**Kick-off: shelf-mounted robot for bumper moulding**

A car-parts moulder needs a six-axis robot that stands on the shelf above its injection moulding machine, lifts out each bumper and lays it down alongside. We supply the arm with its platform, hose guide and gripper, 300 a year. The plant's own fitters maintain it, so seals, stop parts and gear play must be reachable with the arm in place.

- Load: 90 kg, centred 360 mm beyond the tool face. Permitted load torque is 495 Nm on axes 4 and 5, and 438 Nm on axis 6.
- Reach: 3.9 m from the turning axis to the wrist centre, and 1.9 m below the shelf over the platform's near long side.
- Motion: a full turn about the base; at least 80°/s on the three main axes and 100°/s on the wrist; repeatability 0.2 mm at the tool face.
- Bumper: 1.74 m long, 0.5 m wide, with wings 0.75 m deep, 4.2 kg. Only its inner face may be touched.
- Tool face to ISO 9409-1, 160 mm circle, M12. Grippers must change without anyone handling hoses.
- Platform: at most 1.8 × 1.4 m, anchored with M24. Pipes on the shelf need the robot's foot at least 0.4 m up. Everything together stays under 4 t.
- The plant wants two flat pads at least 0.2 m above the deck for its own fittings, 50 kg each: one of 180 × 180 mm, one of 140 × 70 mm.
- If the base drive runs away at full speed and load, the turn must end within 20° of its range, with damage that can be repaired on site.
- In a power cut each axis must be releasable alone by hand. Position must survive a three-month shutdown.
- Supplies: 480 V drives in a separate cabinet, 24 V and 6 bar air. The hall is warm, with oil mist.

We have machining, fabrication, assembly and test halls, and regular suppliers for castings, forgings, mouldings, sheet metal, gears, heat treatment, electronics and automation parts.

## Design

**Reaching out, and down past the shelf**

The load sets the wrist first. 90 kg at 360 mm beyond the tool face, with the face 200 mm from the wrist centre, gives 90 × 9.81 × 0.56 = 494 Nm. That matches the 495 Nm asked of axes 4 and 5.

For the reach I put the shoulder 600 mm ahead of the turning axis and 630 mm above the foot. The lower arm is 1,280 mm long. The forearm is 2,042 mm, offset 200 mm at the elbow, so it spans 2,052 mm. Stretched out, that is 600 + 1,280 + 2,052 = 3,932 mm.

A shoulder directly above the turning axis would be a simpler casting, but the arms would have to be 600 mm longer. Everything from the elbow outward, about 500 kg with the load, would then add 500 × 9.81 × 0.6 = 2.9 kNm to axis 2, which has almost nothing to spare. The forward shoulder also lets the arm hang past the platform, whose near edge is only 480 mm from the turning axis.

**Holding the arm up**

I estimate that the arms and load ask up to 12.3 kNm of axis 2. A 32 Nm motor through a 259:1 cycloidal reducer at 85% gives 7.0 kNm, so the arm needs balancing. A counterweight worth 9 kNm on a 0.6 m lever weighs about 1.5 t. In place of a 0.4 t spring unit it would take the whole machine to about 4.5 t. I choose springs.

Three nested compression springs pull a rod pinned 160 mm from axis 2. With the arm level they pull about 57 kN on a 158 mm lever, or 9 kNm. With the arm upright the pull passes through the axis. At worst 6.7 kNm is left to the drive, by estimate.

The greatest pull is 82 kN. Each trunnion bearing takes 41 kN against a static rating of 69 kN. The rod eye is iron, with a 64 mm neck that holds the M24 thread clear of the ring's bending. The neck sees 82,000 / 2,765 = 30 MPa. The M24 stud and bolt at the rod's ends see 82,000 / 353 = 232 MPa, and the pull swings between 25 and 82 kN, so their preload and fatigue must be worked out before release.

The lower arm is a fork round the rod's end. Reducer 2 carries and locates the left cheek. A spherical roller bearing, free to float 2 mm each way, supports the right one.

**The other drives**

- Axis 1: 32 × 193 × 0.85 = 5.2 kNm rated, 13.9 kNm peak. At full reach I estimate 5,800 kg m², so peak torque reaches 100°/s in about 0.7 s.
- Axis 3: the load asks 883 N × 2.61 m = 2.3 kNm, and forearm and wrist about 2.2 kNm more. The reducer allows 5.4 kNm.
- Axis 4: three spur stages, 126:1. The gearing allows 900 Nm. Spur gears put the motor beside the axis and leave a 90 mm bore for cables.
- Axis 5: a right-angle gearhead and two spur stages, 151:1, limited to 600 Nm.
- Axis 6: an 81:1 cycloidal unit, 450 Nm against 438 Nm.

The fastest motor is that of axis 2, at 15 × 259 = 3,885 rpm of its 4,000.

Our gear flanks are hobbed and not ground, so I don't rely on fixed centres for low play. The pinion shafts of axes 4 and 5 run in eccentric cups with 0.2 mm of throw, and a key turns them from outside the closed gearbox. With 0.03 mm left at each set mesh, the play is 1.2 minutes of arc on axis 4 and 1.7 on axis 5. On the 200 mm hand that is 0.07 and 0.10 mm. Only the gearhead's own eccentric needs the wrist cover off.

**A full turn that still has an end**

A fixed lug and a fixed block use up part of the circle. I therefore let a lug under the turning case throw a pawl to either side, against a block of soft aluminium. This leaves the full turn and 2° more each way.

A runaway brings an estimated 8.8 kJ. Spread over 12.5°, or 0.218 rad, that is 40 kNm on average. The block gives about 31 of its 70 mm. Pawl, pin and block are then renewed. The lug is dented, and must be inspected before the axis is calibrated again.

**Castings, tubes and plates**

Base, frame, lower arm and arm housing are hollow and curved, with bearing seats in several directions. At 300 a year I sand-cast them in ductile iron, with draft and cored openings, and machine only the seats. Welded boxes would need many formed plates, and machining all the same.

The forearm is an iron tube and two 450 mm aluminium extensions, 176 mm outside and 156 mm inside. At the first aluminium joint the load gives 883 × 1,942 / 205,000 = 8 MPa, so stiffness governs and not strength. The wrist's housing and covers are aluminium too, to keep weight off the far end.

The platform is welded from laser- and plasma-cut S235. Its 12 mm walls lean out by 15°, so the anchors stand outside the walls and still under the deck. The robot's seat is milled after welding, because 0.1 mm of tilt across its 880 mm moves the wrist 0.45 mm at full reach.

**Cables, hoses and the gripper**

The harness rises through the hollow middle of axis 1, after a loop under the base with 1,950 mm between clamps. Half a turn twists it by 92° per metre. It runs on inside the lower arm and the forearm. At axis 5 the cables of motor 6 coil nearly twice round the joint.

The tool's hoses run outside, in one conduit along a rail, with a hanging loop as reserve. A tool changer with a rotary union and a slip ring lets axis 6 turn without winding them up.

Twenty 60 mm suction cups hold the bumper from inside. At 0.5 bar below atmosphere each can pull 141 N, so the number serves the shape and not the 41 N weight. Four cups ride on cylinders with 40 mm of stroke, to enter between the wings. Each cup has a valve that shuts when it is uncovered, so vacuum alone doesn't prove a part. Two light sensors look for it.

Motors, reducers, bearings, changer, valves and cylinders are bought.

**Putting it together and getting back in**

Frame, reducer 1 and base are bolted together on their side and set on the platform over two guide sleeves. The lower arm follows, then the spring unit. A press tool in its end cover holds the springs while the eye is pinned, and does so again for removal. Then comes the arm housing, and the harness is laid. Its end is fed through the forearm and plugged into motor 5 before the wrist is bolted on, because that plug lies inside the joint. The tooling comes last.

The pins of the spring unit and of the pawl have puller threads. The lip seal of axis 1 comes out upward, but as a closed ring only after the harness has been drawn out of the passage.

**Check against the brief**

- Load and wrist torques: met on rated torque for axes 3 to 6. Axis 6 has 3% in hand. Axis 2 isn't shown: it has about 4%, by estimate. Its torque must be worked out again from weighed arms and measured springs, and the springs changed if it falls short.
- Reach: met, 3,932 mm.
- Reach down: met over the near long side. 630 − 1,280 × cos 20° − 2,052 = −2,625 mm from the foot, or 2,165 mm below the shelf. Over the other sides the arm meets the deck before axis 2 ends its range, so the controller must limit it there.
- Full turn and speeds: met. The main axes do 90°/s or more, the wrist 120°/s or more.
- Repeatability: to be tested.
- Bumper and tool face: met. Only the cups touch the bumper, on its inner face, and the tool disc has eleven M12 threads on a 160 mm circle. Tool disc, gripper and bumper weigh about 56 kg. The controller must keep this wide gripper from folding into the forearm, and the last hose loop brushes its beams when axis 6 turns far. That stays open until the loop has a holder that keeps it clear.
- Gripper change: met by the changer, whose halves couple air and signals too.
- Platform: met, 1,600 × 1,220 mm, with the foot 460 mm up. Eight holes take the M24 anchors, whose load at full reach and in a runaway is still to be worked out. The total is 3.43 t, partly estimated.
- Pads: met, 220 × 200 and 160 × 80 mm, 230 mm above the deck. 50 kg on a single side plate gives 491 / 1,200 = 0.4 MPa.
- Runaway: 14.5° beyond the range by estimate, if the motor's power is cut by then; to be tested. A motor that still drives adds up to 13.9 × 0.218 = 3.0 kJ, and the lug may then run off the pawl. A drive that runs away may do just that, so this is missed. Before release the blocks must take 8.8 + 3.0 = 11.8 kJ in the same 12.5°, or 54 kNm on average, and pawl, pin, lug and base must be worked out for that load.
- Hand release: missed as drawn. Each brake has its own sealed button, but the buttons need 24 V from the cabinet, which a power cut would take away. With each robot we must therefore send a fused 24 V supply with its own 7 Ah battery, to be built into the cabinet and wired only to the buttons' line. The largest brake takes 0.8 A, so a full battery can hold it open for about 7 / 0.8 = 8.8 hours.
- Shutdown: 2.6 Ah at an estimated 0.6 mA is about six months; to be tested.
- Supplies: met. Power, signals and 6 bar air enter through three sockets on the base. The motors' heat in a warm hall is to be tested.
- Sealing against oil mist: lip seals, O-rings and gasketed board rooms; to be tested.
- Access: met for stop parts and gear play, and for the lip seal of axis 1 once the harness is out. Missed for both seals of axis 4 and the wrist's trunnion seals, which need joints of the arm taken apart. Split seals would need wider gaps at both joints and might not hold the oil, so before release the buyer must allow the fitters to open these joints on the shelf, and we must try that work in our test hall, or both joints must change. For the front seal of axis 4 the large gear has to be drawn off its shrink fit and put back hot. A main reducer needs the arm lifted off.

The changes named above are not in the model yet: it still has the stop parts of axis 1 worked out for 8.8 kJ, and the joints at axis 4 and the wrist that must be taken apart for their seals. It lacks the buttons' battery supply and the hose loop's holder.

The harness is the weak spot I would test first. At axes 1, 2, 3 and 5 its bending changes more over the full range than is advised for long life, so its loops there must be made longer and wider before that test.

design.py (build123d, millimetres) builds the pieces and their assembly, and ends with product, the parts list, where each made piece names the folder of its shop programs. Its other words: bodies: what moves as one, the first standing still; joins: how the copies of a body hold; joints: a tree, each at 0 in the pose drawn; stops: copies that meet at the end of a range; loops: pins that close a linkage; couples: gears, screws, belts and cables; followers: pushed along until they touch; springs: their two ends; order: each copy with the way it comes from, and how far; show: about six seconds of the product at work; stands: false if it is held, hung or bolted down; mounted: what a wall, door or bench holds; pushed: stays until it is moved on; yearly: how many are made in a year; spec: the ratings, loads, sizes and flows of such a product; drives: what moves each axis; tools: tool points with their payload; harnesses: wires and cables with their ends, holds and runs, cut to length; tolerances: datums, sizes and fits that matter, by piece. Part 1 of 6:

FILE: design.py
"""Shelf-mounted six-axis robot, 3.9 m reach and 90 kg, with its platform, hose guide and bumper gripper.

Each link has its own frame: X forward, Y to the robot's left, Z up when all axes stand at zero.
Round pieces are drawn about their own Z axis.
"""

import math
from collections import defaultdict
from contextlib import contextmanager
from functools import cache
from typing import NamedTuple

from build123d import *


X, Y, Z = Vector(1, 0, 0), Vector(0, 1, 0), Vector(0, 0, 1)
ON_FLOOR = (Align.CENTER, Align.CENTER, Align.MIN)
HANGING = (Align.CENTER, Align.CENTER, Align.MAX)

# ---------------------------------------------------------------- screws and hole patterns

PITCH = {3: 0.5, 4: 0.7, 5: 0.8, 6: 1, 8: 1.25, 10: 1.5, 12: 1.75, 16: 2, 20: 2.5, 24: 3}  # ISO 261
TAP_DRILL = {3: 2.5, 4: 3.3, 5: 4.2, 6: 5, 8: 6.8, 10: 8.5, 12: 10.2, 16: 14, 20: 17.5, 24: 21}
CLEARANCE = {3: 3.4, 4: 4.5, 5: 5.5, 6: 6.6, 8: 9, 10: 11, 12: 13.5, 16: 17.5, 24: 26}  # ISO 273
CAP_HEAD = {3: (5.5, 2.5), 4: (7, 3), 5: (8.5, 4), 6: (10, 5), 8: (13, 6), 10: (16, 8), 12: (18, 10), 16: (24, 14)}  # ISO 4762: head, key
PRESS, TURNED_PRESS, SHRINK = 0.04, 0.09, 0.09  # interference of a ground and of a turned press fit, and of a large wheel that goes on hot
PLAY, MILLED_PLAY = 0.06, 0.3  # clearance of a pilot or journal, and of a pilot too large for the boring head
LEAD_IN = 1
DRAFT = 2
TOOLING_D = 11  # holes by which a casting is screwed to the machine's table


class Holes(NamedTuple):
    """Like holes that start at spots and run against out. kind: drilled, flat (bottomed), reamed or tapped."""
    out: Vector
    spots: list
    d: float
    depth: float
    kind: str = "drilled"
    fine: float = 0  # the pitch of a fine thread

    @property
    def pitch(self):
        return self.fine or PITCH[self.d]

    @property
    def tap_drill(self):
        return self.d - self.fine if self.fine else TAP_DRILL[self.d]

    @property
    def drill_depth(self):
        return self.depth + math.ceil(2 * self.pitch) if self.kind == "tapped" else self.depth

    def at(self, place):
        return self._replace(out=way(place, self.out), spots=[spot(place, p) for p in self.spots])


class Bolts(NamedTuple):
    """Like screws. spots lie on the tapped face; grip is what they clamp, sunk the counterbore over it."""
    size: int
    length: int
    out: Vector
    spots: list
    grip: float
    sunk: float = 0

    def raised(self, height):
        return [Vector(p) + self.out * height for p in self.spots]

    @property
    def tapped(self):
        return Holes(self.out, self.raised(0), self.size, math.ceil(self.length - self.grip + 1.6 * PITCH[self.size]), "tapped")

    @property
    def clear(self):
        return Holes(self.out, self.raised(self.grip), CLEARANCE[self.size], self.grip)

    @property
    def sinks(self):
        return Holes(self.out, self.raised(self.grip + self.sunk), CAP_HEAD[self.size][0] + 2, self.sunk, "flat")

    def at(self, place):
        return self._replace(out=way(place, self.out), spots=[spot(place, p) for p in self.spots])


def spot(place, *point):
    return (place * Pos(Vector(*point))).position


def way(place, *direction):
    return spot(place, *direction) - place.position


def seat(origin, z_dir, x_dir=None):
    """A place whose Z points along z_dir."""
    return Plane(origin, x_dir=x_dir or (Y if abs(Vector(z_dir).X) > 0.01 else X), z_dir=z_dir).location


def polar(radius, angle, centre=(0, 0)):
    return centre[0] + radius * math.cos(math.radians(angle)), centre[1] + radius * math.sin(math.radians(angle))


def ring(circle_d, count, z=0, start=None):
    first = 180 / count if start is None else start
    return [Vector(*polar(circle_d / 2, first + 360 * k / count), z) for k in range(count)]


def grid(xs, ys, zs):
    return [Vector(x, y, z) for x in xs for y in ys for z in zs]


def both(size):
    return -size, size


def spread(height, draft=DRAFT):
    """How much a drafted wall stands out over this height."""
    return height * math.tan(math.radians(draft))


class Steps(NamedTuple):
    """A turned shape: (diameter, up to z) outside and inside, from z = start; every outer corner is chamfered."""
    outside: list
    inside: list = []
    start: float = 0
    edge: float = 0.5

    def side(self, steps, sign):
        points, z0 = [], self.start
        for k, (d, z1) in enumerate(steps):
            r, e = d / 2, self.edge
            proud = [min(sign * (d - steps[n][0]) / 2, e) if 0 <= n < len(steps) else e for n in (k - 1, k + 1)]
            points += [(r - sign * proud[0], z0), (r, z0 + e)] if proud[0] > 0 else [(r, z0)]
            points += [(r, z1 - e), (r - sign * proud[1], z1)] if proud[1] > 0 else [(r, z1)]
            z0 = z1
        return list(dict.fromkeys((round(r, 4), z) for r, z in points))

    @property
    def end(self):
        return self.outside[-1][1]

    @property
    def outer(self):
        return self.side(self.outside, 1)

    @property
    def inner(self):
        return self.side(self.inside, -1) or [(0, self.start), (0, self.end)]

    @property
    def profile(self):
        return self.outer + self.inner[::-1]


# ---------------------------------------------------------------- axes

SHOULDER_X, SHOULDER_Z = 600, 630
LOWER_ARM, ELBOW_OFFSET, FOREARM, HAND = 1280, 200, 2042, 200
POSE = {1: -90, 2: 16, 3: 26, 4: 20, 5: 45, 6: -12}  # degrees from the calibration marks
RANGE = {1: (-180, 180), 2: (-40, 160), 3: (-180, 70), 4: (-300, 300), 5: (-120, 120), 6: (-360, 360)}
SPEED = {1: 100, 2: 90, 3: 90, 4: 150, 5: 120, 6: 235}
PAYLOAD, LOAD_CENTRE, LOAD_TORQUES = 90, 360, {4: 495, 5: 495, 6: 438}

# ---------------------------------------------------------------- bought units


class Motor(NamedTuple):
    side: float
    corner_d: float
    flange: float
    pilot_d: float
    circle_d: float
    bolt: int
    body: float
    length: float
    cap: float
    shaft_d: float
    socket_d: float
    socket: float
    seal_d: float
    stator_d: float
    stator_bore: float
    rated: float
    peak: float
    amps: float
    brake_amps: float

    @property
    def bolts(self):
        return Bolts(self.bolt, 35 if self.bolt == 12 else 20, Z, ring(self.circle_d, 4), self.flange)


MAIN_MOTOR = Motor(176, 232, 18, 130, 200, 12, 170, 235, 55, 40, 22, 40, 145, 158, 108, rated=32, peak=85, amps=18, brake_amps=0.8)
ROLL_MOTOR = Motor(130, 165, 10, 110, 145, 8, 130, 215, 55, 30, 18, 30, 115, 106, 64, rated=9, peak=27, amps=6, brake_amps=0.4)
WRIST_MOTOR = Motor(100, 132, 10, 80, 115, 8, 100, 175, 35, 25, 14, 25, 85, 76, 46, rated=6.8, peak=20, amps=4.5, brake_amps=0.4)
MOTOR_KINDS = {MAIN_MOTOR: "Main motor", ROLL_MOTOR: "Roll motor", WRIST_MOTOR: "Wrist motor"}
MOTOR_PILOT = 3
O_RING, O_GROOVE = 3, (3.8, 2.3)  # cord; groove width and depth
MAIN_SOCKETS = {"power": (23, 160), "resolver": (12, 210)}  # M23 and M12 on the motor's side: thread, height
WRIST_SOCKETS = {"power": (17, 22), "resolver": (12, -22)}  # M17 and M12 on the motor's tail: thread, offset
SOCKET_HEIGHT = 14
SIDE_SOCKETS = {"power": (-9, 76), "resolver": (-9, 95)}  # sealed push-pull M12 on motor 6, plugged through the hollow trunnion: offset, height
SIDE_SOCKET_SIZE = (14, 10, 8)  # diameter, depth, insert


class Reducer(NamedTuple):
    """A cycloidal unit; z runs from its output face toward the motor."""
    carrier_d: float
    body_d: float
    flange_d: float
    flange_z: tuple
    length: float
    ratio: int


REDUCER_2 = Reducer(300, 370, 440, (90, 120), 150, 259)
REDUCER_3 = Reducer(230, 270, 325, (60, 85), 115, 237)
REDUCER_6 = Reducer(110, 136, 164, (25, 45), 90, 81)
REDUCER_1_RATIO, GEARHEAD_RATIO = 193, 8
CYCLOID_YIELD, SPUR_YIELD = 0.85, 0.97
OUTPUT_PILOT = 5
INPUT_GEAR_D = 42


class Bearing(NamedTuple):
    bore: float
    outside: float
    width: float
    kind: str
    grams: float
    grip: float  # interference of a ring that is pressed
    cup: float = 0  # a tapered bearing's outer ring is only so wide (ISO 355)

    @property
    def journal_d(self):
        return self.bore + self.grip

    @property
    def seat_d(self):
        return self.outside - self.grip


BEARINGS = {
    "22310": Bearing(50, 110, 40, "sealed spherical roller", 1900, 0.03),
    "32932": Bearing(160, 220, 38, "tapered roller", 4200, 0.04, cup=30),
    "32926": Bearing(130, 180, 32, "tapered roller", 2400, 0.04, cup=25),
    "32916": Bearing(80, 110, 20, "tapered roller", 560, 0.03, cup=16),
    "NJ204": Bearing(20, 47, 14, "cylindrical roller", 110, 0.01),  # C 28 kN and C0 22 kN; the wrist shaft asks 5.5 and at the peak 13.7
    "NA4910": Bearing(50, 72, 23, "sealed needle roller", 290, 0.01),  # C0 69 kN; the balancer asks 40
}
ROLLER, NOSE_BEARING, TAIL_BEARING, WRIST_BEARING, SHAFT_BEARING, NEEDLE_BEARING = BEARINGS.values()
NOSE_SEAL, TAIL_SEAL, WRIST_SEAL = SHAFT_SEALS = (190, 220, 15), (110, 130, 12), (80, 100, 7)  # DIN 3760
GASKET_T, GASKET_SQUEEZED = 1, 0.8
PLUG_THREAD, PLUG_PITCH, PLUG_LENGTH, PLUG_COLLAR = 16, 1.5, 12, (21, 3)  # DIN 908
DAMPER, WRIST_DAMPER = (50, 25, 10, 16), (20, 12, 6, 8)  # diameter, height, stud, stud length
DAMPER_THREAD = Holes(Z, [Vector()], DAMPER[2], DAMPER[3] + 3, "tapped")
KEEPER_WASHER = (10.5, 30, 2.5)  # ISO 7093 M10: it laps over a pin's head, or spreads a screw's load on plastic
KEEPER_BOLT = Bolts(10, 16, Z, [Vector(43, 0, 0)], KEEPER_WASHER[2])
GAUGE_D, GAUGE_DEPTH = 8, 10
GREASE_NIPPLE = (12, 8, 14)  # DIN 71412 A: thread, its length, across the flats
P_CLIP = (12.2, 16, 12, 2)  # DIN 3016: bore, outside, width, foot
P_CLIP_BOLT = Bolts(4, 8, Z, [Vector(0, 15, 0)], P_CLIP[3])


class Clamp(NamedTuple):
    span: float
    width: float
    height: float
    screw: int

    @property
    def bolts(self):
        return Bolts(6, self.screw, Z, grid([0], both(self.span / 2), [0]), self.height)


CLAMP_LENGTH, SMALL_CLAMP, LARGE_CLAMP = 30, Clamp(40, 59, 42, 50), Clamp(52, 71, 58, 65)  # DIN 3015-1, groups 4 and 5
BUNDLE = {"base": 34, "arm": 30, "loop": 28, "forearm": 17, "hose": 38}  # diameters that the clamps grip
CLAMPS = {bundle: LARGE_CLAMP if d > 32 else SMALL_CLAMP for bundle, d in BUNDLE.items()}


def gauge_seat(out, *point, depth=GAUGE_DEPTH):
    """A reamed hole for calibration. At a joint's zero one pin goes through both of its seats."""
    return Holes(out, [Vector(*point)], GAUGE_D, depth, "reamed")


# ---------------------------------------------------------------- platform

FOOT_T, DECK_T, RISER_T, ROBOT_Z = 20, 40, 12, 460
# The robot's seat is milled into the deck after welding: a ring under the base's foot, and a channel under its box
DECK_SEAT, SEAT_RING, SEAT_CHANNEL = 3, (660, 880), (400, -370)  # depth; inside, outside; width, inner end
DECK_Z = ROBOT_Z + DECK_SEAT
RISER_H = DECK_Z - DECK_T - FOOT_T
DECK_SIZE, DECK_SHIFT = (1600, 1220), 130
RISER_SIZE, RISER_LEAN = (1360, 970), 15  # at its foot; its four walls lean out to the edges of the deck
RISER_SLANT = (RISER_H - RISER_T * math.sin(math.radians(RISER_LEAN))) / math.cos(math.radians(RISER_LEAN))
RISER_INSIDE = RISER_SIZE[1] - 2 * RISER_T / math.cos(math.radians(RISER_LEAN))
FOOT_SIZE = (RISER_SIZE[0] + 100, DECK_SIZE[1])
RISER_END_X, INNER_WEB_X, FOOT_STRIP = RISER_SIZE[0] / 2 - 10, 400, 100  # each end and each web stands on a strip of the foot plate, with an anchor at both ends
ANCHOR_D = 28
PILLAR_H, PILLAR_T, PILLAR_WIDTH, PILLAR_SPREAD = 210, 20, 160, 45


class Pillar(NamedTuple):
    """A bracket on the deck: cross webs, slanted side plates and a cap."""
    place: Location
    cap: tuple  # width, length
    webs: list  # x
    sides_x: float
    sides: list  # y


PILLARS = {"Front": Pillar(Pos(-790, -380, DECK_Z), (200, 220), [0, 160], 0, [(PILLAR_WIDTH + PILLAR_T) / 2]),
           "Rear": Pillar(Pos(600, -240, DECK_Z) * Rot(0, 0, 180), (PILLAR_WIDTH, 80), [0], PILLAR_T, both(50))}

# ---------------------------------------------------------------- base

BASE_R, BASE_LENGTH = 432, 1136
BASE_SEAT_Z, BASE_ROOF_Z = 205, 165
BASE_TOP_Z = BASE_SEAT_Z + OUTPUT_PILOT
BASE_SKIN = [(428, 102, 8), (275, 122, 60), (206, 202, 8)]  # radius, height, blend
BASE_NECK_R = 205
BASE_HOLLOW = [(398, 72, 15), (255, 94, 40), (176, 150, 12), (174, BASE_ROOF_Z - 2, 5)]
BASE_RIBS, BASE_RIB_T, BASE_BOSS_D, BASE_FOOT_R = (0, 72, 144, 216, 288), 22, 80, 402
PASSAGE_D, PASSAGE_MOUTH, CARRIER_1_BORE = 110, 25, 130
BOX_REAR, BOX_FRONT, BOX_HALF, BOX_H, BOX_WALL, BOX_LEAN = BASE_R - BASE_LENGTH, -370, 190, 205, 22, 15
BOX_FACE = Pos(BOX_REAR, 0, BOX_H) * Rot(0, -BOX_LEAN, 0) * seat((0, 0, -105), -X, Y)  # middle of the slanted rear wall
BOX_WINDOW = (250, 110)
TUNNEL, HUMP = (140, 105), (200, 140)  # width, top
CARRIER_1_D = 360
BASE_BOLTS = Bolts(24, 100, Z, [Vector(*polar(380, 45 + 90 * k + off), 0) for k in range(4) for off in both(7.5)], 66)
WASHER = (25, 44, 4)  # ISO 7089 M24
BASE_BOLT_SEAT = BASE_BOLTS.grip - WASHER[2]
BASE_SINKS = Holes(Z, BASE_BOLTS.raised(BASE_BOLT_SEAT + 52), 60, 52, "flat")
BASE_ANCHORS = Holes(Z, BASE_BOLTS.raised(BASE_BOLT_SEAT), CLEARANCE[24], BASE_BOLT_SEAT, "flat")
GUIDE_SLEEVE = Steps([(35 - PLAY, 20)], [(26, 20)], edge=LEAD_IN)
SLEEVE_SPOTS, SLEEVE_SUNK = [BASE_BOLTS.spots[0], BASE_BOLTS.spots[4]], 8
SLEEVE_SEATS = Holes(-Z, SLEEVE_SPOTS, 35, 13, "flat")
CARRIER_1_BOLTS = Bolts(16, 65, -Z, ring(280, 20, BASE_SEAT_Z), BASE_SEAT_Z - BASE_ROOF_Z, 3)
SHEET_T = 3
LID_BOLTS = Bolts(6, 12, Z, grid([BOX_REAR + 20, BOX_FRONT - 18], [-172, 0, 172], [BOX_H]), SHEET_T)
LID_SIZE = (BOX_FRONT - BOX_REAR - 8, 2 * BOX_HALF - 14)
PLATE_SIZE, PLATE_T = (310, 165), 4
PLATE_BOLTS = Bolts(6, 12, Z, grid([-142, 0, 142], both(70), [0]), PLATE_T)
PANEL_SOCKETS = {"Power socket": (0, (84, 36), 100), "Signal socket": (90, (26, 26), 42), "Air socket": (-90, (22, 22), 42)}  # place, cut-out, screw span
SOCKET_DEPTH = 15
BASE_CLAMP = Pos(-450, 0, BOX_WALL)
# Under the base the harness coils round axis 1 before it rises through the sleeve. The coil opens and closes on a plastic disc as the axis turns;
# the bundle is clamped without twist with the axis at its zero
LOOP_R, GLIDE_D, GLIDE_T = 155, 520, 3
GLIDE_BOLTS = Bolts(10, 16, Z, ring(GLIDE_D - 40, 4, DECK_SEAT), GLIDE_T + KEEPER_WASHER[2])
EARTH_BOLT = Bolts(6, 12, Z, [Vector(-520, 120, BOX_WALL)], 1)
BASE_TOOLING = Holes(Z, [Vector(*polar(370, a), 111) for a in (20, 100, 260, 340)], TOOLING_D, 45)
# The stop of axis 1: a lug under the gear ring throws a pawl over against one of two blocks of soft aluminium, so that the axis has its full turn and
# 2 degrees more each way. The lug slides out along the pawl as the block gives; the nose is long enough to keep it through an overrun at full speed and reach.
# Block, pawl and pin are renewed after such a blow
STOP_LUG, STOP_LUG_Z, GAUGE_1_Z = (209, 245, 36), 178, 196  # from and to radius, width
STOP_LUG_BEVEL, PAWL_BAY_D = (24, 28), 310  # the lug's bevel clears the base's cone: across, up; the cone is hollowed where the pawl swings
PAWL_HUB_D, PAWL_NOSE, PAWL_T, PAWL_SWING, PAWL_PLACE = 58, (150, 32), 40, 23.7, Pos(-342, 0, 175)  # nose: length, width
PAWL_BORE, PAWL_SEAT, PAWL_BOSS_D = 35, Holes(Z, [PAWL_PLACE.position], 30, 50, "reamed"), 60
PAWL_FACE = Holes(Z, [spot(PAWL_PLACE, 0, 0, 3)], PAWL_BOSS_D + 4, 3, "flat")
PAWL_PIN = Steps([(PAWL_SEAT.d + PRESS, 0), (PAWL_BORE - 0.1, PAWL_T + 0.3), (46, PAWL_T + 7)], start=2 - PAWL_SEAT.depth, edge=LEAD_IN)
CRUSH_BLOCK, CRUSH_REACH, CRUSH_MITRE = (70, 35), 96, 8  # length, width; place along the pawl; it stands square to the pawl half way through its crush
CRUSH_BOLT = Bolts(6, 50, Z, [Vector(CRUSH_BLOCK[0] - 10, 0, 0)], PAWL_T)
CRUSH_PLACES = {side: PAWL_PLACE * Rot(0, 0, side * PAWL_SWING) * Pos(CRUSH_REACH, side * PAWL_NOSE[1] / 2) * Rot(0, 0, side * (90 + CRUSH_MITRE)) for side in both(1)}
BUTTRESS = (70, 50)  # behind each block: length, width

# ---------------------------------------------------------------- axis 1 and frame

FLOOR_Z, FLOOR_TOP, FLOOR_R = 400, 442, 315
GEAR_RING_D = 600
GEAR_RING = [(245, 217), (245, 250), (262, 262), (262, 274), (268, 274), (268, 312), (280, 318), (280, 384), *[((GEAR_RING_D - MILLED_PLAY) / 2, z) for z in (388, FLOOR_Z)]]
GEAR_RING_RIB = (36, 300, 318)  # width, outer radius, underside
GEAR_RING_BOSS = (26, 284, 274)  # a second row, under the gaps of the ribs
RIB_DIMPLE = (10, 5, 350)  # diameter, depth, z
GEAR_RING_BOLTS = Bolts(16, 110, -Z, ring(566, 24, FLOOR_Z), FLOOR_Z - GEAR_RING_RIB[2])
MOTOR_1_OFFSET = 160
MOTOR_1 = Pos(0, MOTOR_1_OFFSET, FLOOR_Z) * Rot(0, 0, 180)
# The sleeve stands still: its collar is pressed into the carrier and rests on the base. The seal on its hardened and ground top lies above the oil,
# against a shoulder of the reducer's case, and is renewed from above
SLEEVE_COLLAR, SLEEVE_LENGTH, SLEEVE_TRACK = 28, FLOOR_Z + 8 - BASE_SEAT_Z, 26
CABLE_SLEEVE = Steps([(CARRIER_1_BORE + TURNED_PRESS, SLEEVE_COLLAR), (TAIL_SEAL[0] + 2, SLEEVE_LENGTH - SLEEVE_TRACK), (TAIL_SEAL[0], SLEEVE_LENGTH)], [(100, SLEEVE_LENGTH)], edge=2)
COLLAR_SEAL, COLLAR_GROOVE = 125, (125.2, 4, 18)  # O-ring; diameter, width, z
APRON = [(350, -335, 30), (350, 200, 30), (-170, 200, 30), (-170, -335, 30)]  # circles: x, y, radius
FLOOR_OPENING = (194, -78, 256)  # width, from y, to y
RING_R, WALL_IN, WALL_OUT, SKIN_T = 275, 103, 245, 24
LEFT_WALL = [(SHOULDER_X, SHOULDER_Z, RING_R), (190, 1172, -400), (-150, 690, 60), (-185, 432, 26), (395, 346, -60)]  # circles: x, z, radius
LEFT_ROOM = [(378, 458, 14), (SHOULDER_X, SHOULDER_Z, -256), (356, 763, 14), (190, 1172, -424), (-165, 700, 20), (-165, 462, 20)]
BAY_Y, BAY_SIZE, BAY_Z = 305, (300, 335), 575
MOTOR_WELL = [(108, 50, 20), (108, WALL_OUT - SKIN_T), (92, WALL_OUT - SKIN_T), (92, 238), (78, 252)]  # half of its plan
ENTRY_WALL = 14  # where cables pass into the boards' closed rooms
BOARD_ROOM = [(82, 262), (102, 242), *[(x, WALL_OUT - SKIN_T + ENTRY_WALL) for x in (102, 126)], (126, 262), (99, 289)]  # half of its plan
BOARD_ROOM_Z, BRAKE_ROOM_Y = (455, 718), 194
CABLE_ENTRY, ENTRY_X, GROMMET_D = (20, 152), 114, 20  # width, length
BOARD_WINDOW, BOARD_Z = (136, 184), 580
CABLE_WINDOW = (185, 560, 62, 170)  # x, z, width, height
BRAKE_WINDOW = (277, 560, 58, 122)
WALL_HOLE = Holes(Y, [Vector(226, WALL_OUT, 672)], 22, SKIN_T)
GAUGE_LUG, GAUGE_2_R = (30, 48, 24), RING_R + 12  # on top of the shoulder ring: width, height, thickness
BALANCER_Y, EAR_GAP, EAR_T = -130, 190, 50
PIVOT = (-292, 742)
LEFT_EAR = [(*PIVOT, 76), (-300, 590, -62), (-205, 440, 16), (-135, 440, 16), (-150, 785, 30)]
RIGHT_WALL = [(*PIVOT, 76), (-290, 570, -80), (-172, 434, 28), (340, 434, 28), (SHOULDER_X, SHOULDER_Z, 100), (445, 660, 105), (150, 1322, -600), (-225, 790, 50)]
RIGHT_IN, RIGHT_OUT = BALANCER_Y - EAR_GAP, BALANCER_Y - EAR_GAP - EAR_T
SIDE_PAD, SIDE_PAD_Y = (75, 580, 480, 220), -382  # x, z, length, height
SIDE_PAD_DENTS = [(0, 460, 120, 10), (255, 520, 64, 6)]  # x, z, diameter, depth
SIDE_PAD_HOLES = Holes(-Y, grid(both(120), [SIDE_PAD_Y], [620]), 20, 35, "tapped")
LOOP_HOLE = Holes(-X, [Vector(-212, MOTOR_1_OFFSET, FLOOR_Z + MAIN_SOCKETS["power"][1])], 45, 30)  # lets the cable of motor 1 back in
BAY_HOLES = Holes(Y, grid(both(114), [BAY_Y], [600, 650, 700]), 12, 12, "tapped")
BAY_PLUGS, BAY_PLUG_COLLAR = BAY_HOLES._replace(spots=[Vector(p.X, p.Y, 445) for p in BAY_HOLES.spots[::3]], depth=15), (22, 4)
SUPPORT_BOSS_Y, SUPPORT_BEARING_Y = -290, -302
SUPPORT_FLOAT = 2  # each way: reducer 2 alone locates the arm
SUPPORT_SEAT = (ROLLER.outside, SUPPORT_BEARING_Y - RIGHT_OUT + SUPPORT_FLOAT)
FRAME_TOOLING = [Holes(Z, grid([345], [-298, -90], [FLOOR_TOP]) + grid([-190, 190], [-130, 0], [FLOOR_TOP]), TOOLING_D, 50),
                 *[Holes(side * Y, grid([-165, 230, 295], [y], [700]), TOOLING_D, EAR_T) for side, y in ((1, WALL_OUT), (-1, RIGHT_OUT))],
                 Holes(Y, [Vector(-165, BALANCER_Y + EAR_GAP + EAR_T, 700)], TOOLING_D, EAR_T)]
BOARD_FACE = seat((0, BAY_Y, BOARD_Z), Y, -X)
BOARD_COVER = (180, 228)
BOARD_COVER_BOLTS = Bolts(6, 12, Z, grid(both(80), [-100, 0, 100], [0]), SHEET_T)
MEASURING_BOARD, BOARD_SEAT = (124, 172), seat((0, BOARD_ROOM[0][1], BOARD_Z), Y, -X)
ANGLED_SOCKETS = {"J1": (-44, 62, -1, 8), "J2": (44, 30, 1, 10), "J3": (-44, -38, -1, 10), "J4": (-44, 32, -1, 20), "J5": (-44, -7, -1, 20),
                  "J6": (-44, -62, -1, 10)}  # x, y, side of the mouth, pins
ENTRY_BORES, GROMMET_BORE = {"J1": 8.6, "J3": 7.3, "J4": 13.2, "J5": 11.8, "J6": 7.3}, 7.3
BRAKE_SOCKET_Y = 47
ENTRY_PLACE = seat((ENTRY_X, WALL_OUT - SKIN_T, BOARD_Z), -Y)
GROMMET_PLACES = {"J2": ENTRY_PLACE * Pos(-2 * ENTRY_X, ANGLED_SOCKETS["J2"][1]),
                  "brakes": seat((BRAKE_WINDOW[0], BRAKE_ROOM_Y - ENTRY_WALL, BRAKE_WINDOW[1] + BRAKE_SOCKET_Y), -Y)}
SOCKET_PEG = (3, 5.82, 3.64)  # Micro-Fit 43045: diameter, ahead of the pins, in from half a pitch past the last pin
BATTERY, BATTERY_AT = (70, 34, 20), (0, -70)
BATTERY_BOLTS = Bolts(3, 6, Z, grid(both(BATTERY[0] / 2 + 5), [0], [0]), 3)
BRAKE_FACE = seat((BRAKE_WINDOW[0], WALL_OUT, BRAKE_WINDOW[1]), Y, -X)
BRAKE_PLATE = (70, 156)
BRAKE_PLATE_BOLTS = Bolts(5, 16, Z, grid([0], both(70), [0]), 2 * SHEET_T)
BRAKE_BOARD, BUTTON_PITCH = (50, 112), 14
BUTTON_GUARD, FINGER_TROUGH = (54, 122, 22), (24, 94)  # width, length, height
BOARD_T, BOARD_INSET, BOARD_CORNER, STANDOFF = 1.6, 5, 2, (4.2, 10)
BOARD_SPACER = (3.2, 6, 10)  # bore, outside, length
BUTTON_THREAD = (10, 0.75)
RELEASE_BUTTON = Steps([(BUTTON_THREAD[0], 0), (13, 4), (9, 16)], start=-SHEET_T - STANDOFF[1])  # it ends 6 under the guard's face

# ---------------------------------------------------------------- axis 2 and lower arm

ARM_LEFT, ARM_RIGHT, CHEEK_T, ARM_WALL, ARM_EDGE = 85, -280, 45, 16, 28
ARM_TOP_LEFT, ARM_TOP_RIGHT, ARM_PARTING = -215, -350, -248
ARM_SIDE = [(0, 0, 252), (3176, 830, -3000), (0, LOWER_ARM, 205), (1800, 1150, 2000), (-138, 335, -90)]  # circles: x, z, radius
ARM_FRONT = [(ARM_LEFT, -300), (ARM_LEFT, 330, 300), (ARM_TOP_LEFT, 940, 400), (ARM_TOP_LEFT, 1550),
             (ARM_TOP_RIGHT, 1550), (ARM_TOP_RIGHT, 650, 500), (ARM_RIGHT, 320, 500), (ARM_RIGHT, -300)]  # y, z, blend
SLOT_LEFT, SLOT_RIGHT, SLOT_TOP = ARM_LEFT - CHEEK_T, ARM_RIGHT + CHEEK_T, 235
ARM_HOLLOW = [(SLOT_LEFT, 150), (SLOT_LEFT, 385, 280), (ARM_TOP_LEFT - ARM_WALL, 936, 400), (ARM_TOP_LEFT - ARM_WALL, 1550),
              (ARM_TOP_RIGHT + ARM_WALL, 1550), (ARM_TOP_RIGHT + ARM_WALL, 652, 480), (SLOT_RIGHT, 270, 100), (SLOT_RIGHT, 150)]
OUTPUT_2 = seat((0, ARM_LEFT - OUTPUT_PILOT, 0), Y)  # in the arm's frame
CASE_2 = Pos(SHOULDER_X, 0, SHOULDER_Z) * OUTPUT_2
CASE_2_BOLTS = Bolts(16, 55, Z, ring(405, 24, REDUCER_2.flange_z[0]), 30)
OUTPUT_2_BOLTS = Bolts(16, 180, Z, ring(240, 18), REDUCER_2.length + 5)
RING_ROOM_D, RING_PILOT = 450, 20
SHOULDER_FACE = seat((SHOULDER_X, WALL_OUT, SHOULDER_Z), Y)
DOME_R, DOME_RIM, DOME_H, DOME_TOP_R = 264, 14, 52, 128
DOME_SKIN = [(228, DOME_RIM, 8), (205, 38, 40), (DOME_TOP_R + 2, 46, 4)]  # radius, height, blend
DOME_HOLLOW = [(196, 23, 25), (60, 24)]
DOME_SPIGOT = (RING_ROOM_D - MILLED_PLAY, 420, 6)  # outside, inside, height
DOME_SEAL = 465  # O-ring
DOME_BOLTS = Bolts(10, 30, Z, ring(496, 20), DOME_RIM - 1, 2)
DOME_DOWELS = ring(496, 2, start=0)  # they centre the motor's pinion in reducer 2
DOME_PLUGS = Holes(Z, grid([0], both(178), [38]), PLUG_THREAD, 16, "tapped", PLUG_PITCH)
MOTOR_2 = SHOULDER_FACE * Pos(0, 0, DOME_H) * Rot(0, 0, 90)
CRANK = 160
CRANK_ANGLE = math.degrees(math.atan2(PIVOT[1] - SHOULDER_Z, PIVOT[0] - SHOULDER_X))  # upright, the pull passes through axis 2
EYE_AT = polar(CRANK, CRANK_ANGLE)
EYE_BOSS_D, EYE_GAP = 104, 56
PIN_D = ROLLER.bore
EYE_BORES = (PIN_D - 0.15, PIN_D + 0.15)  # in the far and the near boss: each land of the pin passes freely up to its own seat
EYE_PIN = Steps([(EYE_BORES[0] + PRESS, 56), (ROLLER.journal_d, 106), (EYE_BORES[1] + PRESS, 220), (66, 228)], edge=LEAD_IN)
EYE_PIN_Y = ARM_RIGHT + EYE_PIN.end + 2
EYE_SPACER = Steps([(64, 7.5)], [(PIN_D + 0.2, 7.5)])  # faced to suit the cast gap
SUPPORT_BORE, SUPPORT_GRIP, SUPPORT_SHOULDER = 70, 0.08, 66  # the seat in the right cheek and its interference; where the bearing begins
SUPPORT_SHAFT = Steps([(SUPPORT_BORE + SUPPORT_GRIP, 44), (80, 52), (60, SUPPORT_SHOULDER), (ROLLER.journal_d, 105.5)], edge=LEAD_IN)
SUPPORT_WASHER = Steps([(62, 8)], [(17.5, 8)])
SUPPORT_BOLT = Bolts(16, 35, Z, [Vector(0, 0, SUPPORT_SHAFT.end)], 8.5)
SUPPORT_CAP = Steps([(ROLLER.outside - MILLED_PLAY, 0), (160, 8)], start=SUPPORT_FLOAT - 28)
SUPPORT_CAP_ROOM = (96, 25)
SUPPORT_CAP_BOLTS = Bolts(8, 20, Z, ring(136, 6), SUPPORT_CAP.end)
SUPPORT_FACE = seat((SHOULDER_X, RIGHT_OUT, SHOULDER_Z), -Y)
ARM_SLOPE = math.degrees(math.atan2(ARM_LEFT - ARM_TOP_LEFT, ARM_FRONT[2][1] - ARM_FRONT[1][1]))
ARM_FLANK = Pos(0, *ARM_FRONT[1][:2]) * Rot(ARM_SLOPE, 0, 0) * seat((0, 0, 0), Y, -X)  # the slanted left face: x back, y up the slope
FLANK_RING, FLANK_RIB = (-30, 270, 90), (-30, 345, 180, 22)  # x, y, sizes
FLANK_BOSSES = Holes(Z, grid([-100, 40], [180], [6]), 12, 12, "tapped")
ARM_CLAMP = ARM_FLANK * Pos(-60, 150, -ARM_WALL - 4) * Rot(180, 0, 90)
ARM_CLAMP_BOLTS = Bolts(6, 35, -Z, SMALL_CLAMP.bolts.spots, ARM_WALL + 4)
ARM_PORTS = [(128, 285, 56), (40, 1040, 70)]  # x, z, diameter: core openings in the left face
ARM_GATE, ARM_GATE_D = Pos(0, ARM_PARTING, LOWER_ARM + ARM_SIDE[2][2] + 1), 52  # where the runner is ground off
ARM_SIDE_HOLES = Holes(-Y, grid(both(72), [ARM_TOP_RIGHT], [730]), 16, 20, "tapped")
ARM_FLUTES, ARM_FLUTE, FLUTE_EYE = grid(both(45), [ARM_TOP_RIGHT], [1000]), (20, 200, 3), (44, 30)  # on the right face: width, length, depth; diameter, height
PORT_GROMMET = Steps([(ARM_PORTS[1][2], 0), (ARM_PORTS[1][2] + 10, 5)], [(ARM_PORTS[1][2] - 10, 5)], start=-ARM_WALL, edge=2)  # it guards the harness where that leaves the arm
PORT_FACE = seat((ARM_PORTS[1][0], ARM_TOP_LEFT + 1.5, ARM_PORTS[1][1]), Y)
ARM_TOOLING = [Holes(side * Y, [Vector(x, y, z) for x, z in spots], CLEARANCE[8], depth) for side, y, spots, depth in (
    (1, ARM_LEFT, [(140, -130), (-140, -130)], CHEEK_T), (-1, ARM_RIGHT, [(140, -130), (-140, -130)], CHEEK_T),
    *[(side, y, [(x, LOWER_ARM + 150) for x in both(80)], 70) for side, y in ((1, ARM_TOP_LEFT), (-1, ARM_TOP_RIGHT))])]

# ---------------------------------------------------------------- balancer (z from its pivot toward the eye)
# It pulls 25 kN with the arm upright and 82 kN at 160 degrees. The arms and the rated load ask up to 12.3 kN m; in no pose is more than 6.7 left to the drive.

BARREL_D, BARREL_BORE, BARREL_REAR, BARREL_FRONT, BARREL_END = 344, 316, -120, 520, 26
BARREL_FLANGE = (380, 150, 30)  # across, corner radius, thickness
FLANGE_SPOTS = [polar(190, 45 + 90 * k + off) for k in range(4) for off in both(12)]
BARREL_RIB = [(168, -91), (188, -91), (188, -76, 6), (168, -10)]  # above and below, ahead of the flange: radius, z
TRUNNION_D, TRUNNION_Y = 110, EAR_GAP - 2
TRUNNION_WEB = (100, 184)  # from each trunnion back to the flange: width, height over the axis
# Each needle bearing sits in a blind seat. Its inner ring lies between the pin's shoulder and a thrust washer on the seat's floor, which also locates the barrel
THRUST_WASHER, WASHER_RECESS = (38, 62, 1.5), (62.4, 1.8)  # ISO 6525; diameter, depth
EAR_BORE = 56
TRUNNION_PIN = Steps([(NEEDLE_BEARING.journal_d, 22), (EAR_BORE + PRESS, 66), (66, 74)], edge=LEAD_IN)
GREASE_Z = TRUNNION_PIN.end - (EAR_GAP + EAR_T - TRUNNION_Y) - NEEDLE_BEARING.width / 2  # at the grease hole of the inner ring
GREASE_WAYS = [Holes(Z, [Vector(0, 0, TRUNNION_PIN.end)], 8, TRUNNION_PIN.end - GREASE_Z + 3), Holes(X, [Vector(PIN_D / 2, 0, GREASE_Z)], 4, PIN_D / 2)]
TUBE_D, TUBE_REAR, HONED_BORE = 340, -510, BARREL_BORE + 0.4
TUBE_PILOT = (TUBE_D - 0.4, 5)  # the tube's end centres it in the barrel
FACED_FLANGE_T = BARREL_FLANGE[2] - 0.5
TUBE_BOSS, TUBE_BOSS_Z = Steps([(32, 18)], edge=LEAD_IN), -270
TUBE_BOSS_THREAD = Holes(Z, [Vector(0, 0, TUBE_BOSS.end)], 12, TUBE_BOSS.end, "tapped")
BARREL_BOLTS = Bolts(12, 50, -Z, [Vector(*p, BARREL_REAR) for p in FLANGE_SPOTS], FACED_FLANGE_T)
END_COVER_BOLTS = Bolts(12, 50, -Z, [Vector(*p, 0) for p in FLANGE_SPOTS], BARREL_FLANGE[2] - 2, 3)
END_DOME = [(150, -BARREL_FLANGE[2], 10), (120, -52, 30), (62, -58, 10), (52, -90, 16), (0, -90)]
END_HOLLOW = [(138, -16, 10), (112, -38, 20), (48, -44, 10), (40, -76, 8), (0, -76)]
JACK_PORT = Holes(-Z, [Vector(0, 0, END_DOME[-1][1] + 1)], 24, 13, "tapped", PLUG_PITCH)  # for the press tool, which bears on the piston's bolt
JACK_PLUG_COLLAR = (29, 4)  # DIN 908
LIFTING_BOSS = (44, 200, 182)  # diameter, z, height over the axis
GLAND_PILOT = 90
GLAND_SKIN = [(GLAND_PILOT / 2 - PLAY / 2 - LEAD_IN, -20), (GLAND_PILOT / 2 - PLAY / 2, -19), (GLAND_PILOT / 2 - PLAY / 2, 0), (84, 0), (85, 1), (85, 15), (84, 16), (58, 16), (44, 90)]
GLAND_BORE = [(27, -20), (27, 30), (30, 30), (30, 89), (31, 90)]
GLAND_BOLTS = Bolts(10, 30, Z, ring(144, 6), 16)
ROD_BUSH = Steps([(60 + PRESS, 50)], [(PIN_D + PLAY, 50)])  # ISO 4379, as fitted
ROD_WIPER = (PIN_D, 60, 10)
EYE_D, EYE_WIDTH, EYE_NECK = 190, 40, 120  # the neck stands out of the ring, so that its thread lies clear of the ring's bending
EYE_T, EYE_HUB_D, EYE_EDGE = 38, 130, 4  # the ring as cast, its faced hub, the round on its rim
EYE_NECK_D, EYE_NECK_ROOT, EYE_BLEND = 64, 70, 6  # across; where it starts, from the eye's centre; fillet
ROD_LENGTH = 1090
ROD_THREAD = 24
ROD_STUD = 60
# A tube on the piston stands between the inner and the middle spring: it keeps both straight, and apart. Springs and tube are packed with grease
SPRING_GUIDE = Steps([(160, 620)], [(150, 620)], edge=2)
SPRING_SEATS = (30, 38, 46)
PISTON = Steps(list(zip((314, 226, SPRING_GUIDE.inside[0][0] - 0.4), SPRING_SEATS)), [(26, 30), (PIN_D + PLAY, SPRING_SEATS[2])], edge=LEAD_IN)
PISTON_VENTS = Holes(Z, ring(78, 4, PISTON.end), 20, PISTON.end)
SPRING_BEAD = [(81.5, 0), (80, -10, 2), (74, -10, 2), (72.5, 0)]  # on the barrel's end wall it centres the same two springs: radius, z
SPRING_FUNNEL = (307, 50)  # and the bore closes in on the outer one: diameter, length
GUIDE_RING, GUIDE_RING_Z, GUIDE_RING_GAP = (HONED_BORE - 5.2, HONED_BORE - 0.2, 15), 7, 6  # ISO 10766: bore, outside, width
GUIDE_GROOVE = GUIDE_RING[2] + 0.2
# Hot-coiled. Neighbours are wound to opposite hands, so that their coils cannot mesh; even at full stroke none of them is solid
SPRINGS = {  # wire, outside, coils, free length, seat, hand
    "Outer spring": (38, 304, 12, 1100, SPRING_SEATS[0], "right"), "Middle spring": (28, 220, 17, 1130, SPRING_SEATS[1], "left"),
    "Inner spring": (20, 144, 25, 1060, SPRING_SEATS[2], "right")}
SPRING_BAR = "51CrV4, 1500 MPa"  # EN 10089, peeled; the springs are shot-peened and set

# ---------------------------------------------------------------- axis 3 and arm housing

OUTPUT_3 = seat((0, ARM_TOP_LEFT, 0), Y)
ELBOW_BOSS_D, ELBOW_POCKET = 270, (240, 35)  # pocket diameter, floor
OUTPUT_3_BOLTS = Bolts(16, 60, -Z, ring(180, 16), ELBOW_POCKET[1] - 1, 2)
CASE_3_BOLTS = Bolts(12, 45, -Z, ring(298, 24, REDUCER_3.flange_z[1]), 25)
# The stop of axis 3: a finger under five of the reducer's screws meets a damper on the arm, 2 degrees beyond each end of the range
FINGER_ANGLE, FINGER_HALF, FINGER_R, FINGER_T = -67.5, 18, 215, 40
FINGER_FOOT, FINGER_Z, GAUGE_3_R = (137, 163, 30), REDUCER_3.flange_z[0] - FINGER_T, 171  # inner and outer radius, half angle
FINGER_SPOTS = [p for p in CASE_3_BOLTS.spots if abs(math.degrees(math.atan2(p.Y, p.X)) - FINGER_ANGLE) < FINGER_FOOT[2] + 1]
FINGER_BOLTS = CASE_3_BOLTS._replace(length=80, spots=FINGER_SPOTS, grip=CASE_3_BOLTS.grip + FINGER_T)
# The housing overhangs the finger, so the gauge pin of axis 3, 220 long, goes in from the right and through both walls of the arm
GAUGE_3_AT, GAUGE_3_ENTRY_D = polar(GAUGE_3_R, FINGER_ANGLE), 10
DAMPER_3_R, DAMPER_3_Z, DAMPER_3_LUG = 192, 28, (58, 34, 54)  # width, thickness, top
ELBOW_STOPS = {side: Rot(0, 0, FINGER_ANGLE + end + 2 * side) * Pos(DAMPER_3_R, side * (FINGER_HALF + DAMPER[1])) for side, end in zip(both(1), RANGE[3])}
ELBOW_DAMPERS = [place * Pos(0, 0, DAMPER_3_Z) * Rot(side * (90 - DRAFT), 0, 0) for side, place in ELBOW_STOPS.items()]
# The arm housing is one casting: the barrel round the tube shaft, the gear case of axis 4 behind it, and the belly that runs from both down round axis 3.
HOUSING_RIGHT, HOUSING_REAR, HOUSING_FRONT, HOUSING_R, HOUSING_WALL = -130, -175, 200, 126, 18
HOUSING_WAIST = [(HOUSING_R, -100, 60), (120, -70, 60), (120, 75, 60), (HOUSING_R, 105, 60)]  # radius, x, blend
HOUSING_HOLLOW = [(84, -140, 6), (102, -122, 15), (102, 110), (100, 125)]
BELLY_R, BELLY_EDGE, REDUCER_BOSS_D = 178, 26, 336
BELLY_SIDE = [(0, 0, BELLY_R), (150, 160, 40), (-215, 160, 40), (-215, 66, 44)]  # circles: x, z, radius
BELLY_FRONT = [(-100, -220), (50, -220), (50, -70, 200), (112, 110, 100), (112, 240), (-100, 240)]  # y, z, blend
OIL_ROOM, OIL_ROOM_MOUTHS = (-82, 25), (256, 120)  # from and to y; cored diameters toward the reducer and the motor
MOTOR_3_Y, MOTOR_3_PAD_D, MOTOR_3_BAY = 55, 238, (128, 48)  # the motor lies in a bay of the left flank: radius, floor
TOP_PADS, TOP_PAD, TOP_PAD_Z = (-105, 135), (56, 170), 330  # x; length, width
TOP_PAD_BOLTS = Bolts(12, 50, Z, grid([0], both(62), [0]), 30, 15)
# Ribs along the top and lugs on the gear case hold the housing on the mill and on the crane
TOP_RIBS, TOP_RIB_T = [(sum(TOP_PADS) / 2, 150, 356), (-244, 44, 398)], 24  # x, length, top
CASE_LUGS, CASE_LUG_X, LUG_R = [(-48, 381), (-115, 347)], -195, 16  # y, z
HOUSING_TOOLING = [Holes(Y, [Vector(x + along, TOP_RIB_T / 2, top - LUG_R) for (x, _, top), row in zip(TOP_RIBS, (both(50), [0])) for along in row], TOOLING_D, TOP_RIB_T),
                   Holes(X, [Vector(CASE_LUG_X + TOP_RIB_T / 2 + 3, y, z) for y, z in CASE_LUGS], TOOLING_D, TOP_RIB_T + 6)]
HOUSING_PLUGS = Holes(X, grid([BELLY_R - 3], [-50, 0], [0]), PLUG_THREAD, 18, "tapped", PLUG_PITCH)
MOTOR_3 = seat((0, MOTOR_3_Y, 0), Y)
# The cable plate reaches out from a pad under the belly: x to the left, y forward, z down.
CABLE_PAD, CABLE_PAD_SIZE = seat((0, 0, -BELLY_R - 4), -Z, Y), (40, 80)
CABLE_PLATE, CABLE_PLATE_T = [(-20, -40, 8), (95, -56, 20), (372, -56, 8), (372, 44, 8), (290, 44, 20), (255, 92, 15), (165, 92, 30), (-20, 40, 8)], 12
CABLE_PLATE_BOLTS = Bolts(8, 25, Z, grid([0], both(24), [0]), CABLE_PLATE_T)
CABLE_PLATE_CLAMP = Pos(135, -35, CABLE_PLATE_T) * Rot(0, 0, 90)
JUNCTION_BOX, JUNCTION_BOX_AT = (100, 84, 76), Pos(320, -4, CABLE_PLATE_T)

JUNCTION_PORTS = [seat((x, side * (JUNCTION_BOX[1] / 2 + 8), 40), side * Y) for x, side in ((-20, 1), (20, -1))]  # bus in, bus out
JUNCTION_BOX_BOLTS = Bolts(5, 16, Z, grid(both(40), [0], [0]), 6, JUNCTION_BOX[2] - 6)
REGULATOR, REGULATOR_AT = (50, 50, 54), Pos(212, 62, CABLE_PLATE_T)
REGULATOR_PORTS = [seat((0, REGULATOR[1] / 2 + 8, 18), Y), *[seat((x, -REGULATOR[1] / 2 - 8, 34), -Y) for x in both(12)]]  # air in; out to the valves and to the ejectors
REGULATOR_BOLTS = Bolts(5, 16, Z, [Vector(side * (REGULATOR[0] / 2 + 7), side * 15) for side in both(1)], 6)

# ---------------------------------------------------------------- axis 4 (gear case: x to the left, y up, z forward from the barrel's rear end)


class Gear(NamedTuple):
    module: float
    teeth: int
    width: float
    backlash: float = 0.015  # half of its mesh's play, as the eccentrics set it

    @property
    def tip_d(self):
        return self.module * (self.teeth + 2)

    def distance(self, other):
        return self.module * (self.teeth + other.teeth) / 2


# Each pinion shaft runs in two eccentric cups that slide in their seats. A hexagon rod through the shaft makes them turn as one, and the outer cup's stem
# comes through the cover, where a key turns it and a sealing nut locks it. From the output backward, with the covers on, each pinion is set to 0.03 of play
# at the tightest tooth: 1.2 minutes of arc on axis 4 and 1.7 on axis 5. The shop can't grind flanks
ECCENTRICITY, SLIDING_PLAY = 0.2, 0.02  # so small a throw locks itself under any load
ECCENTRIC_SEAT, ECCENTRIC_LENGTH, END_FLOAT = 54, 17.5, 0.5
INNER_SEAT_DEPTH, OUTER_SEAT_DEPTH = ECCENTRIC_LENGTH + END_FLOAT, ECCENTRIC_LENGTH - GASKET_SQUEEZED
BEARING_RELIEF = (38, 0.5)  # diameter, depth: a cup's floor bears on the outer ring only
GRINDING_RELIEF = (47.8, 1.3)  # diameter, width
STEM_D, STEM_PITCH, STEM_END, STEM_RELIEF = 12, 1.5, 36, (10, 2.5)
SEALING_NUT = (19, 10)  # across the flats, height
SETTING_KEY, KEY_PLAY, KEY_DEPTH, CHIP_ROOM = 6, 0.05, 5, 2  # the hexagon of the rod and of the stem's socket
MARK_D, MARK_DEPTH = 1.5, 1  # the dots on both cups and on the rod go together on one side
SEAT_BOSS = (70, 4)  # behind a seat: diameter, height


def eccentric_seat(at, mate):
    """The bore for the eccentrics of a shaft that meshes toward mate; they are drawn in the middle of their setting."""
    return Pos(*at) * Rot(0, 0, math.degrees(math.atan2(mate[1] - at[1], mate[0] - at[0])) + 90) * Pos(-ECCENTRICITY, 0)


DRIVE_PINION, FAST_WHEEL = Gear(2, 17, 20, 0.1), Gear(2, 68, 16, 0.1)  # at the motor's speed, and not set
GEARHEAD_PINION, FAST_PINION, SLOW_PINION, WRIST_PINION = Gear(2, 17, 20), Gear(2, 17, 25), Gear(2.5, 17, 35), Gear(2.5, 17, 30)
MIDDLE_WHEEL, TUBE_WHEEL, TILT_WHEEL = Gear(2, 80, 18), Gear(2.5, 114, 30), Gear(2.5, 68, 27)
# DIN 6885 A: width, height, length, depth in the shaft
GEARHEAD_KEY, FAST_KEY, MIDDLE_KEY, TUBE_KEY = KEYS = (6, 6, 14, 3.5), (8, 7, 14, 4), (10, 8, 16, 5), (16, 10, 45, 6)


class Wheel(NamedTuple):
    gear: Gear
    bore: float
    grip: float  # interference
    key: tuple
    hub: float = 0


# The wheels go on hot, and their keys only back the seats up. A middle wheel's seat holds 660 N m against a peak of 390, the tube wheel's 2900 against 1900
WHEELS = {"Fast wheel": Wheel(FAST_WHEEL, 28, PRESS, FAST_KEY), "Middle wheel": Wheel(MIDDLE_WHEEL, 35, 0.07, MIDDLE_KEY), "Tube wheel": Wheel(TUBE_WHEEL, 120, SHRINK, TUBE_KEY, hub=24)}
WHEEL_HUB_D, PULLER_GROOVE = 150, (142, 6, -10)  # diameter, width, z
DRIVER_HOLES = Holes(Z, ring(134, 2, MIDDLE_WHEEL.width), 9, MIDDLE_WHEEL.width)  # through the middle wheel to the gearhead's screws
PINION_SHAFTS = {  # pinion, neck, room beyond the pinion, wheel
    "Fast shaft": (FAST_PINION, 34, 18, "Fast wheel"), "Slow shaft": (SLOW_PINION, 1, 41, "Middle wheel"), "Wrist shaft": (WRIST_PINION, 1, 20, "Middle wheel")}
SETTING_RODS = {"Fast shaft": "Long setting rod", "Slow shaft": "Long setting rod", "Wrist shaft": "Short setting rod"}
SHAFT_SHOULDER, SHAFT_BORE = 25, 9
GEARBOX = seat((HOUSING_REAR, 0, ELBOW_OFFSET), X)
SLOW_AT = polar(TUBE_WHEEL.distance(SLOW_PINION), -12)
FAST_AT = polar(MIDDLE_WHEEL.distance(FAST_PINION), 93, SLOW_AT)
MOTOR_4_AT = polar(FAST_WHEEL.distance(DRIVE_PINION), -42, FAST_AT)
CASE_SEATS = {"Fast shaft": eccentric_seat(FAST_AT, SLOW_AT), "Slow shaft": eccentric_seat(SLOW_AT, (0, 0))}
CASE_OUTLINE = [(0, 0, 170), (*SLOW_AT, 107), (258, -42, 45), (258, 52, 45), (*FAST_AT, 95)]
CASE_FLOOR, CASE_DEPTH, CASE_RIM, COVER_FLOOR, COVER_BACK = 24, 95, 19, 101, 121
CASE_FRONT, CASE_EDGE, COVER_EDGE = 26, 20, 14
FLOOR_RELIEF = (108, 146, 26, 92)  # round the tail bearing: from and to radius, depth, reach to the left
MOTOR_4, MOTOR_4_FACE = Pos(*MOTOR_4_AT, 14), (168, 10)  # its spot face: diameter, depth
PINION_NECK, PINION_BORE = CASE_FLOOR + MOTOR_4.position.Z - MOTOR_PILOT, 44
COVER_HUB = (180, 162, 126, 144)  # outside, inside, inner floor, back
COVER_BOLT_COUNT, COVER_BOLT_GRIP = 14, 10
COVER_PLUGS = Holes(-Z, [Vector(0, -120, -COVER_BACK + 1), Vector(250, 50, -COVER_BACK + 1)], PLUG_THREAD, 20, "tapped", PLUG_PITCH)
TUBE_WHEEL_Z = -98
TAIL_SHOULDER_X = HOUSING_REAR + 20  # the tail bearing's cup lies against it
LOCK_NUT, LOCK_NUT_PITCH, THREAD_RELIEF = (130, 165, 28), 2, (127, 4)  # KMFE 26: M130 x 2; it bears on the tail bearing's cone
TUBE_KEYS = (0, 180)
CABLE_CUP = Steps([(180, 8), (130, 60)], [(114, 8), (96, 50), (40, 60)], edge=2)
CABLE_CUP_BOLTS = Bolts(6, 16, Z, ring(156, 4), 8)
DOWEL, DIAMOND = (8, 20), (8.02, 7.95, 5, 10)  # diameter, length; a diamond pin's shank and head, and the diagonals of the rhombus that the head is ground to

# ---------------------------------------------------------------- forearm (z along axis 4, from the elbow)

FLANGE_D, FLANGE_T, FOREARM_D, FOREARM_BORE, SPIGOT = 230, 28, 176, 156, (170, 4)
SHAFT_FACE, EXTENSION, WRIST_LENGTH = 228, 450, 482
FOREARM_TUBE = FOREARM - WRIST_LENGTH - 2 * EXTENSION - SHAFT_FACE  # tube and shaft are two pieces, for the lathe's length
WHEEL_X = HOUSING_REAR + TUBE_WHEEL_Z
TAIL_BEARING_X, NOSE_BEARING_X = TAIL_SHOULDER_X - TAIL_BEARING.width, HOUSING_FRONT - NOSE_SEAL[2] - NOSE_BEARING.width
TUBE_SEAT_D, TUBE_HUB, TUBE_BORE = WHEELS["Tube wheel"].bore, WHEELS["Tube wheel"].hub, 90
THREAD_END = TAIL_BEARING_X + 1
TUBE_SHAFT = Steps([(TAIL_SEAL[0], WHEEL_X - TUBE_HUB - 2), (TUBE_SEAT_D + SHRINK, WHEEL_X + TUBE_WHEEL.width), (THREAD_RELIEF[0], THREAD_END - LOCK_NUT[2] - 4),
                    (LOCK_NUT[0], THREAD_END), (TAIL_BEARING.journal_d, NOSE_BEARING_X - 10),
                    (NOSE_BEARING.journal_d, NOSE_BEARING_X + NOSE_BEARING.width), (NOSE_SEAL[0], HOUSING_FRONT + 3), (FLANGE_D, SHAFT_FACE)],
                   [(TUBE_BORE, SHAFT_FACE - 5), (SPIGOT[0], SHAFT_FACE)], start=HOUSING_REAR - COVER_HUB[3] - 3, edge=LEAD_IN)
FLANGE_CIRCLE, FLANGE_COUNT = 204, 12
TUBE_PAD = (70, 230, 94)  # width, length, height over the axis
TUBE_RIB = (12, 4, 70)  # a bead along each side: diameter, height, distance from the flanges

# ---------------------------------------------------------------- wrist (origin at the wrist centre)

FORK_IN, CHAMBER_FLOOR, FORK_OUT, WRIST_COVER_T, FORK_ROOT = 87, 107, 158, 22, -145
CHEEK = [(0, 0, 106), (-235, 42, 58), (-235, -42, 58)]  # circles at the rim: x, z, radius
CHEEK_RIM = 14
WRIST_ROWS = [(-454, 222, 222, 108), (-410, 216, 218, 100), (-350, 236, 232, 84), (-290, 262, 252, 66), (-215, 262, 256, 56), (-120, 250, 246, 56)]  # x, width, height, corner
NECK_PAD, NECK_PAD_Y = (150, 140, 65, -345), (80, 124)  # on both sides: length, height, corner, x; from, to
WRIST_ROOM = [(FOREARM_BORE / 2, -445, 8), (94, -425, 15), (98, -330, 20), (80, -295, 10), (80, -215, 10), (60, FORK_ROOT - 10, 8), (0, FORK_ROOT - 10)]
WRIST_CORE = (164, 200, 34, -340, 125)  # width, height, corner, from x, length
FORK_GAP = [(200, -200), (200, 200), (-300, 200), (FORK_ROOT, 70, 20), (FORK_ROOT, -70, 20), (-300, -200)]  # x, z, blend
WRIST_DAMPERS = Holes(X, grid([FORK_ROOT], [0], both(48)), WRIST_DAMPER[2], 13, "tapped")  # just beyond the ends of axis 5
WRIST_SHAFT_X = -TILT_WHEEL.distance(WRIST_PINION)
GEARHEAD_X = WRIST_SHAFT_X - MIDDLE_WHEEL.distance(GEARHEAD_PINION)
WRIST_SHAFT_SEAT, GEARHEAD_SEAT = (eccentric_seat((x, 0), (0, 0)) for x in (WRIST_SHAFT_X, GEARHEAD_X))
GEARHEAD, GEARHEAD_INPUT = 90, 62  # size, motor face from its axis
# The gearhead's pilot stands in an eccentric sleeve. With the cover off and the six screws slack, a pin spanner turns it. It is faced to stand
# a little proud of the wall, so that the screws' washers, which lap over it, squeeze it against the gearhead
GEARHEAD_PILOT, GEARHEAD_BORE, GEARHEAD_PILOT_LENGTH = 50, 64, CHAMBER_FLOOR - FORK_IN
GEARHEAD_GRIP = GEARHEAD_PILOT_LENGTH + 0.1
GEARHEAD_SLEEVE = Steps([(GEARHEAD_BORE - SLIDING_PLAY, GEARHEAD_GRIP)], [(GEARHEAD_PILOT - 2 * ECCENTRICITY - 0.1, GEARHEAD_GRIP)], edge=0.7)  # before its bore is ground
SPANNER_HOLES = Holes(Z, ring((GEARHEAD_PILOT + GEARHEAD_BORE) / 2, 8, GEARHEAD_GRIP), 3, 5)
GEARHEAD_WASHER = (6.4, 18, 1.6)  # ISO 7093 M6
GEARHEAD_SHAFT_D, GEARHEAD_NOSE, GEARHEAD_SOCKET = 35, 49, (22, 35)  # its hollow shaft reaches up to the pinion's teeth
GEARHEAD_BOLTS = Bolts(6, 35, Z, ring(76, 6), GEARHEAD_GRIP + GEARHEAD_WASHER[2])
GEARHEAD_FACE = seat((GEARHEAD_X, FORK_IN, 0), Y)
GEARHEAD_AXIS = FORK_IN  # from its mounting face to the motor's axis
GEARHEAD_WINDOW = (-213, 114, 110)  # x, length, height
MOTOR_5 = seat((GEARHEAD_X - GEARHEAD_INPUT, 0, 0), -X, Z)
WRIST_MOTOR_PAD = seat((WRIST_MOTOR.body / 2, 0, 140), X, Z)
STAY, STAY_T = (290, 62), 6  # carries the clamp at the wrist end of the twisting cables
STAY_BOLTS = Bolts(5, 12, Z, grid(both(18), [0], [0]), STAY_T)
STAY_CLAMP = Pos(240, 0, 0) * Rot(180, 0, 0)
WRIST_COVER_COUNT = 10
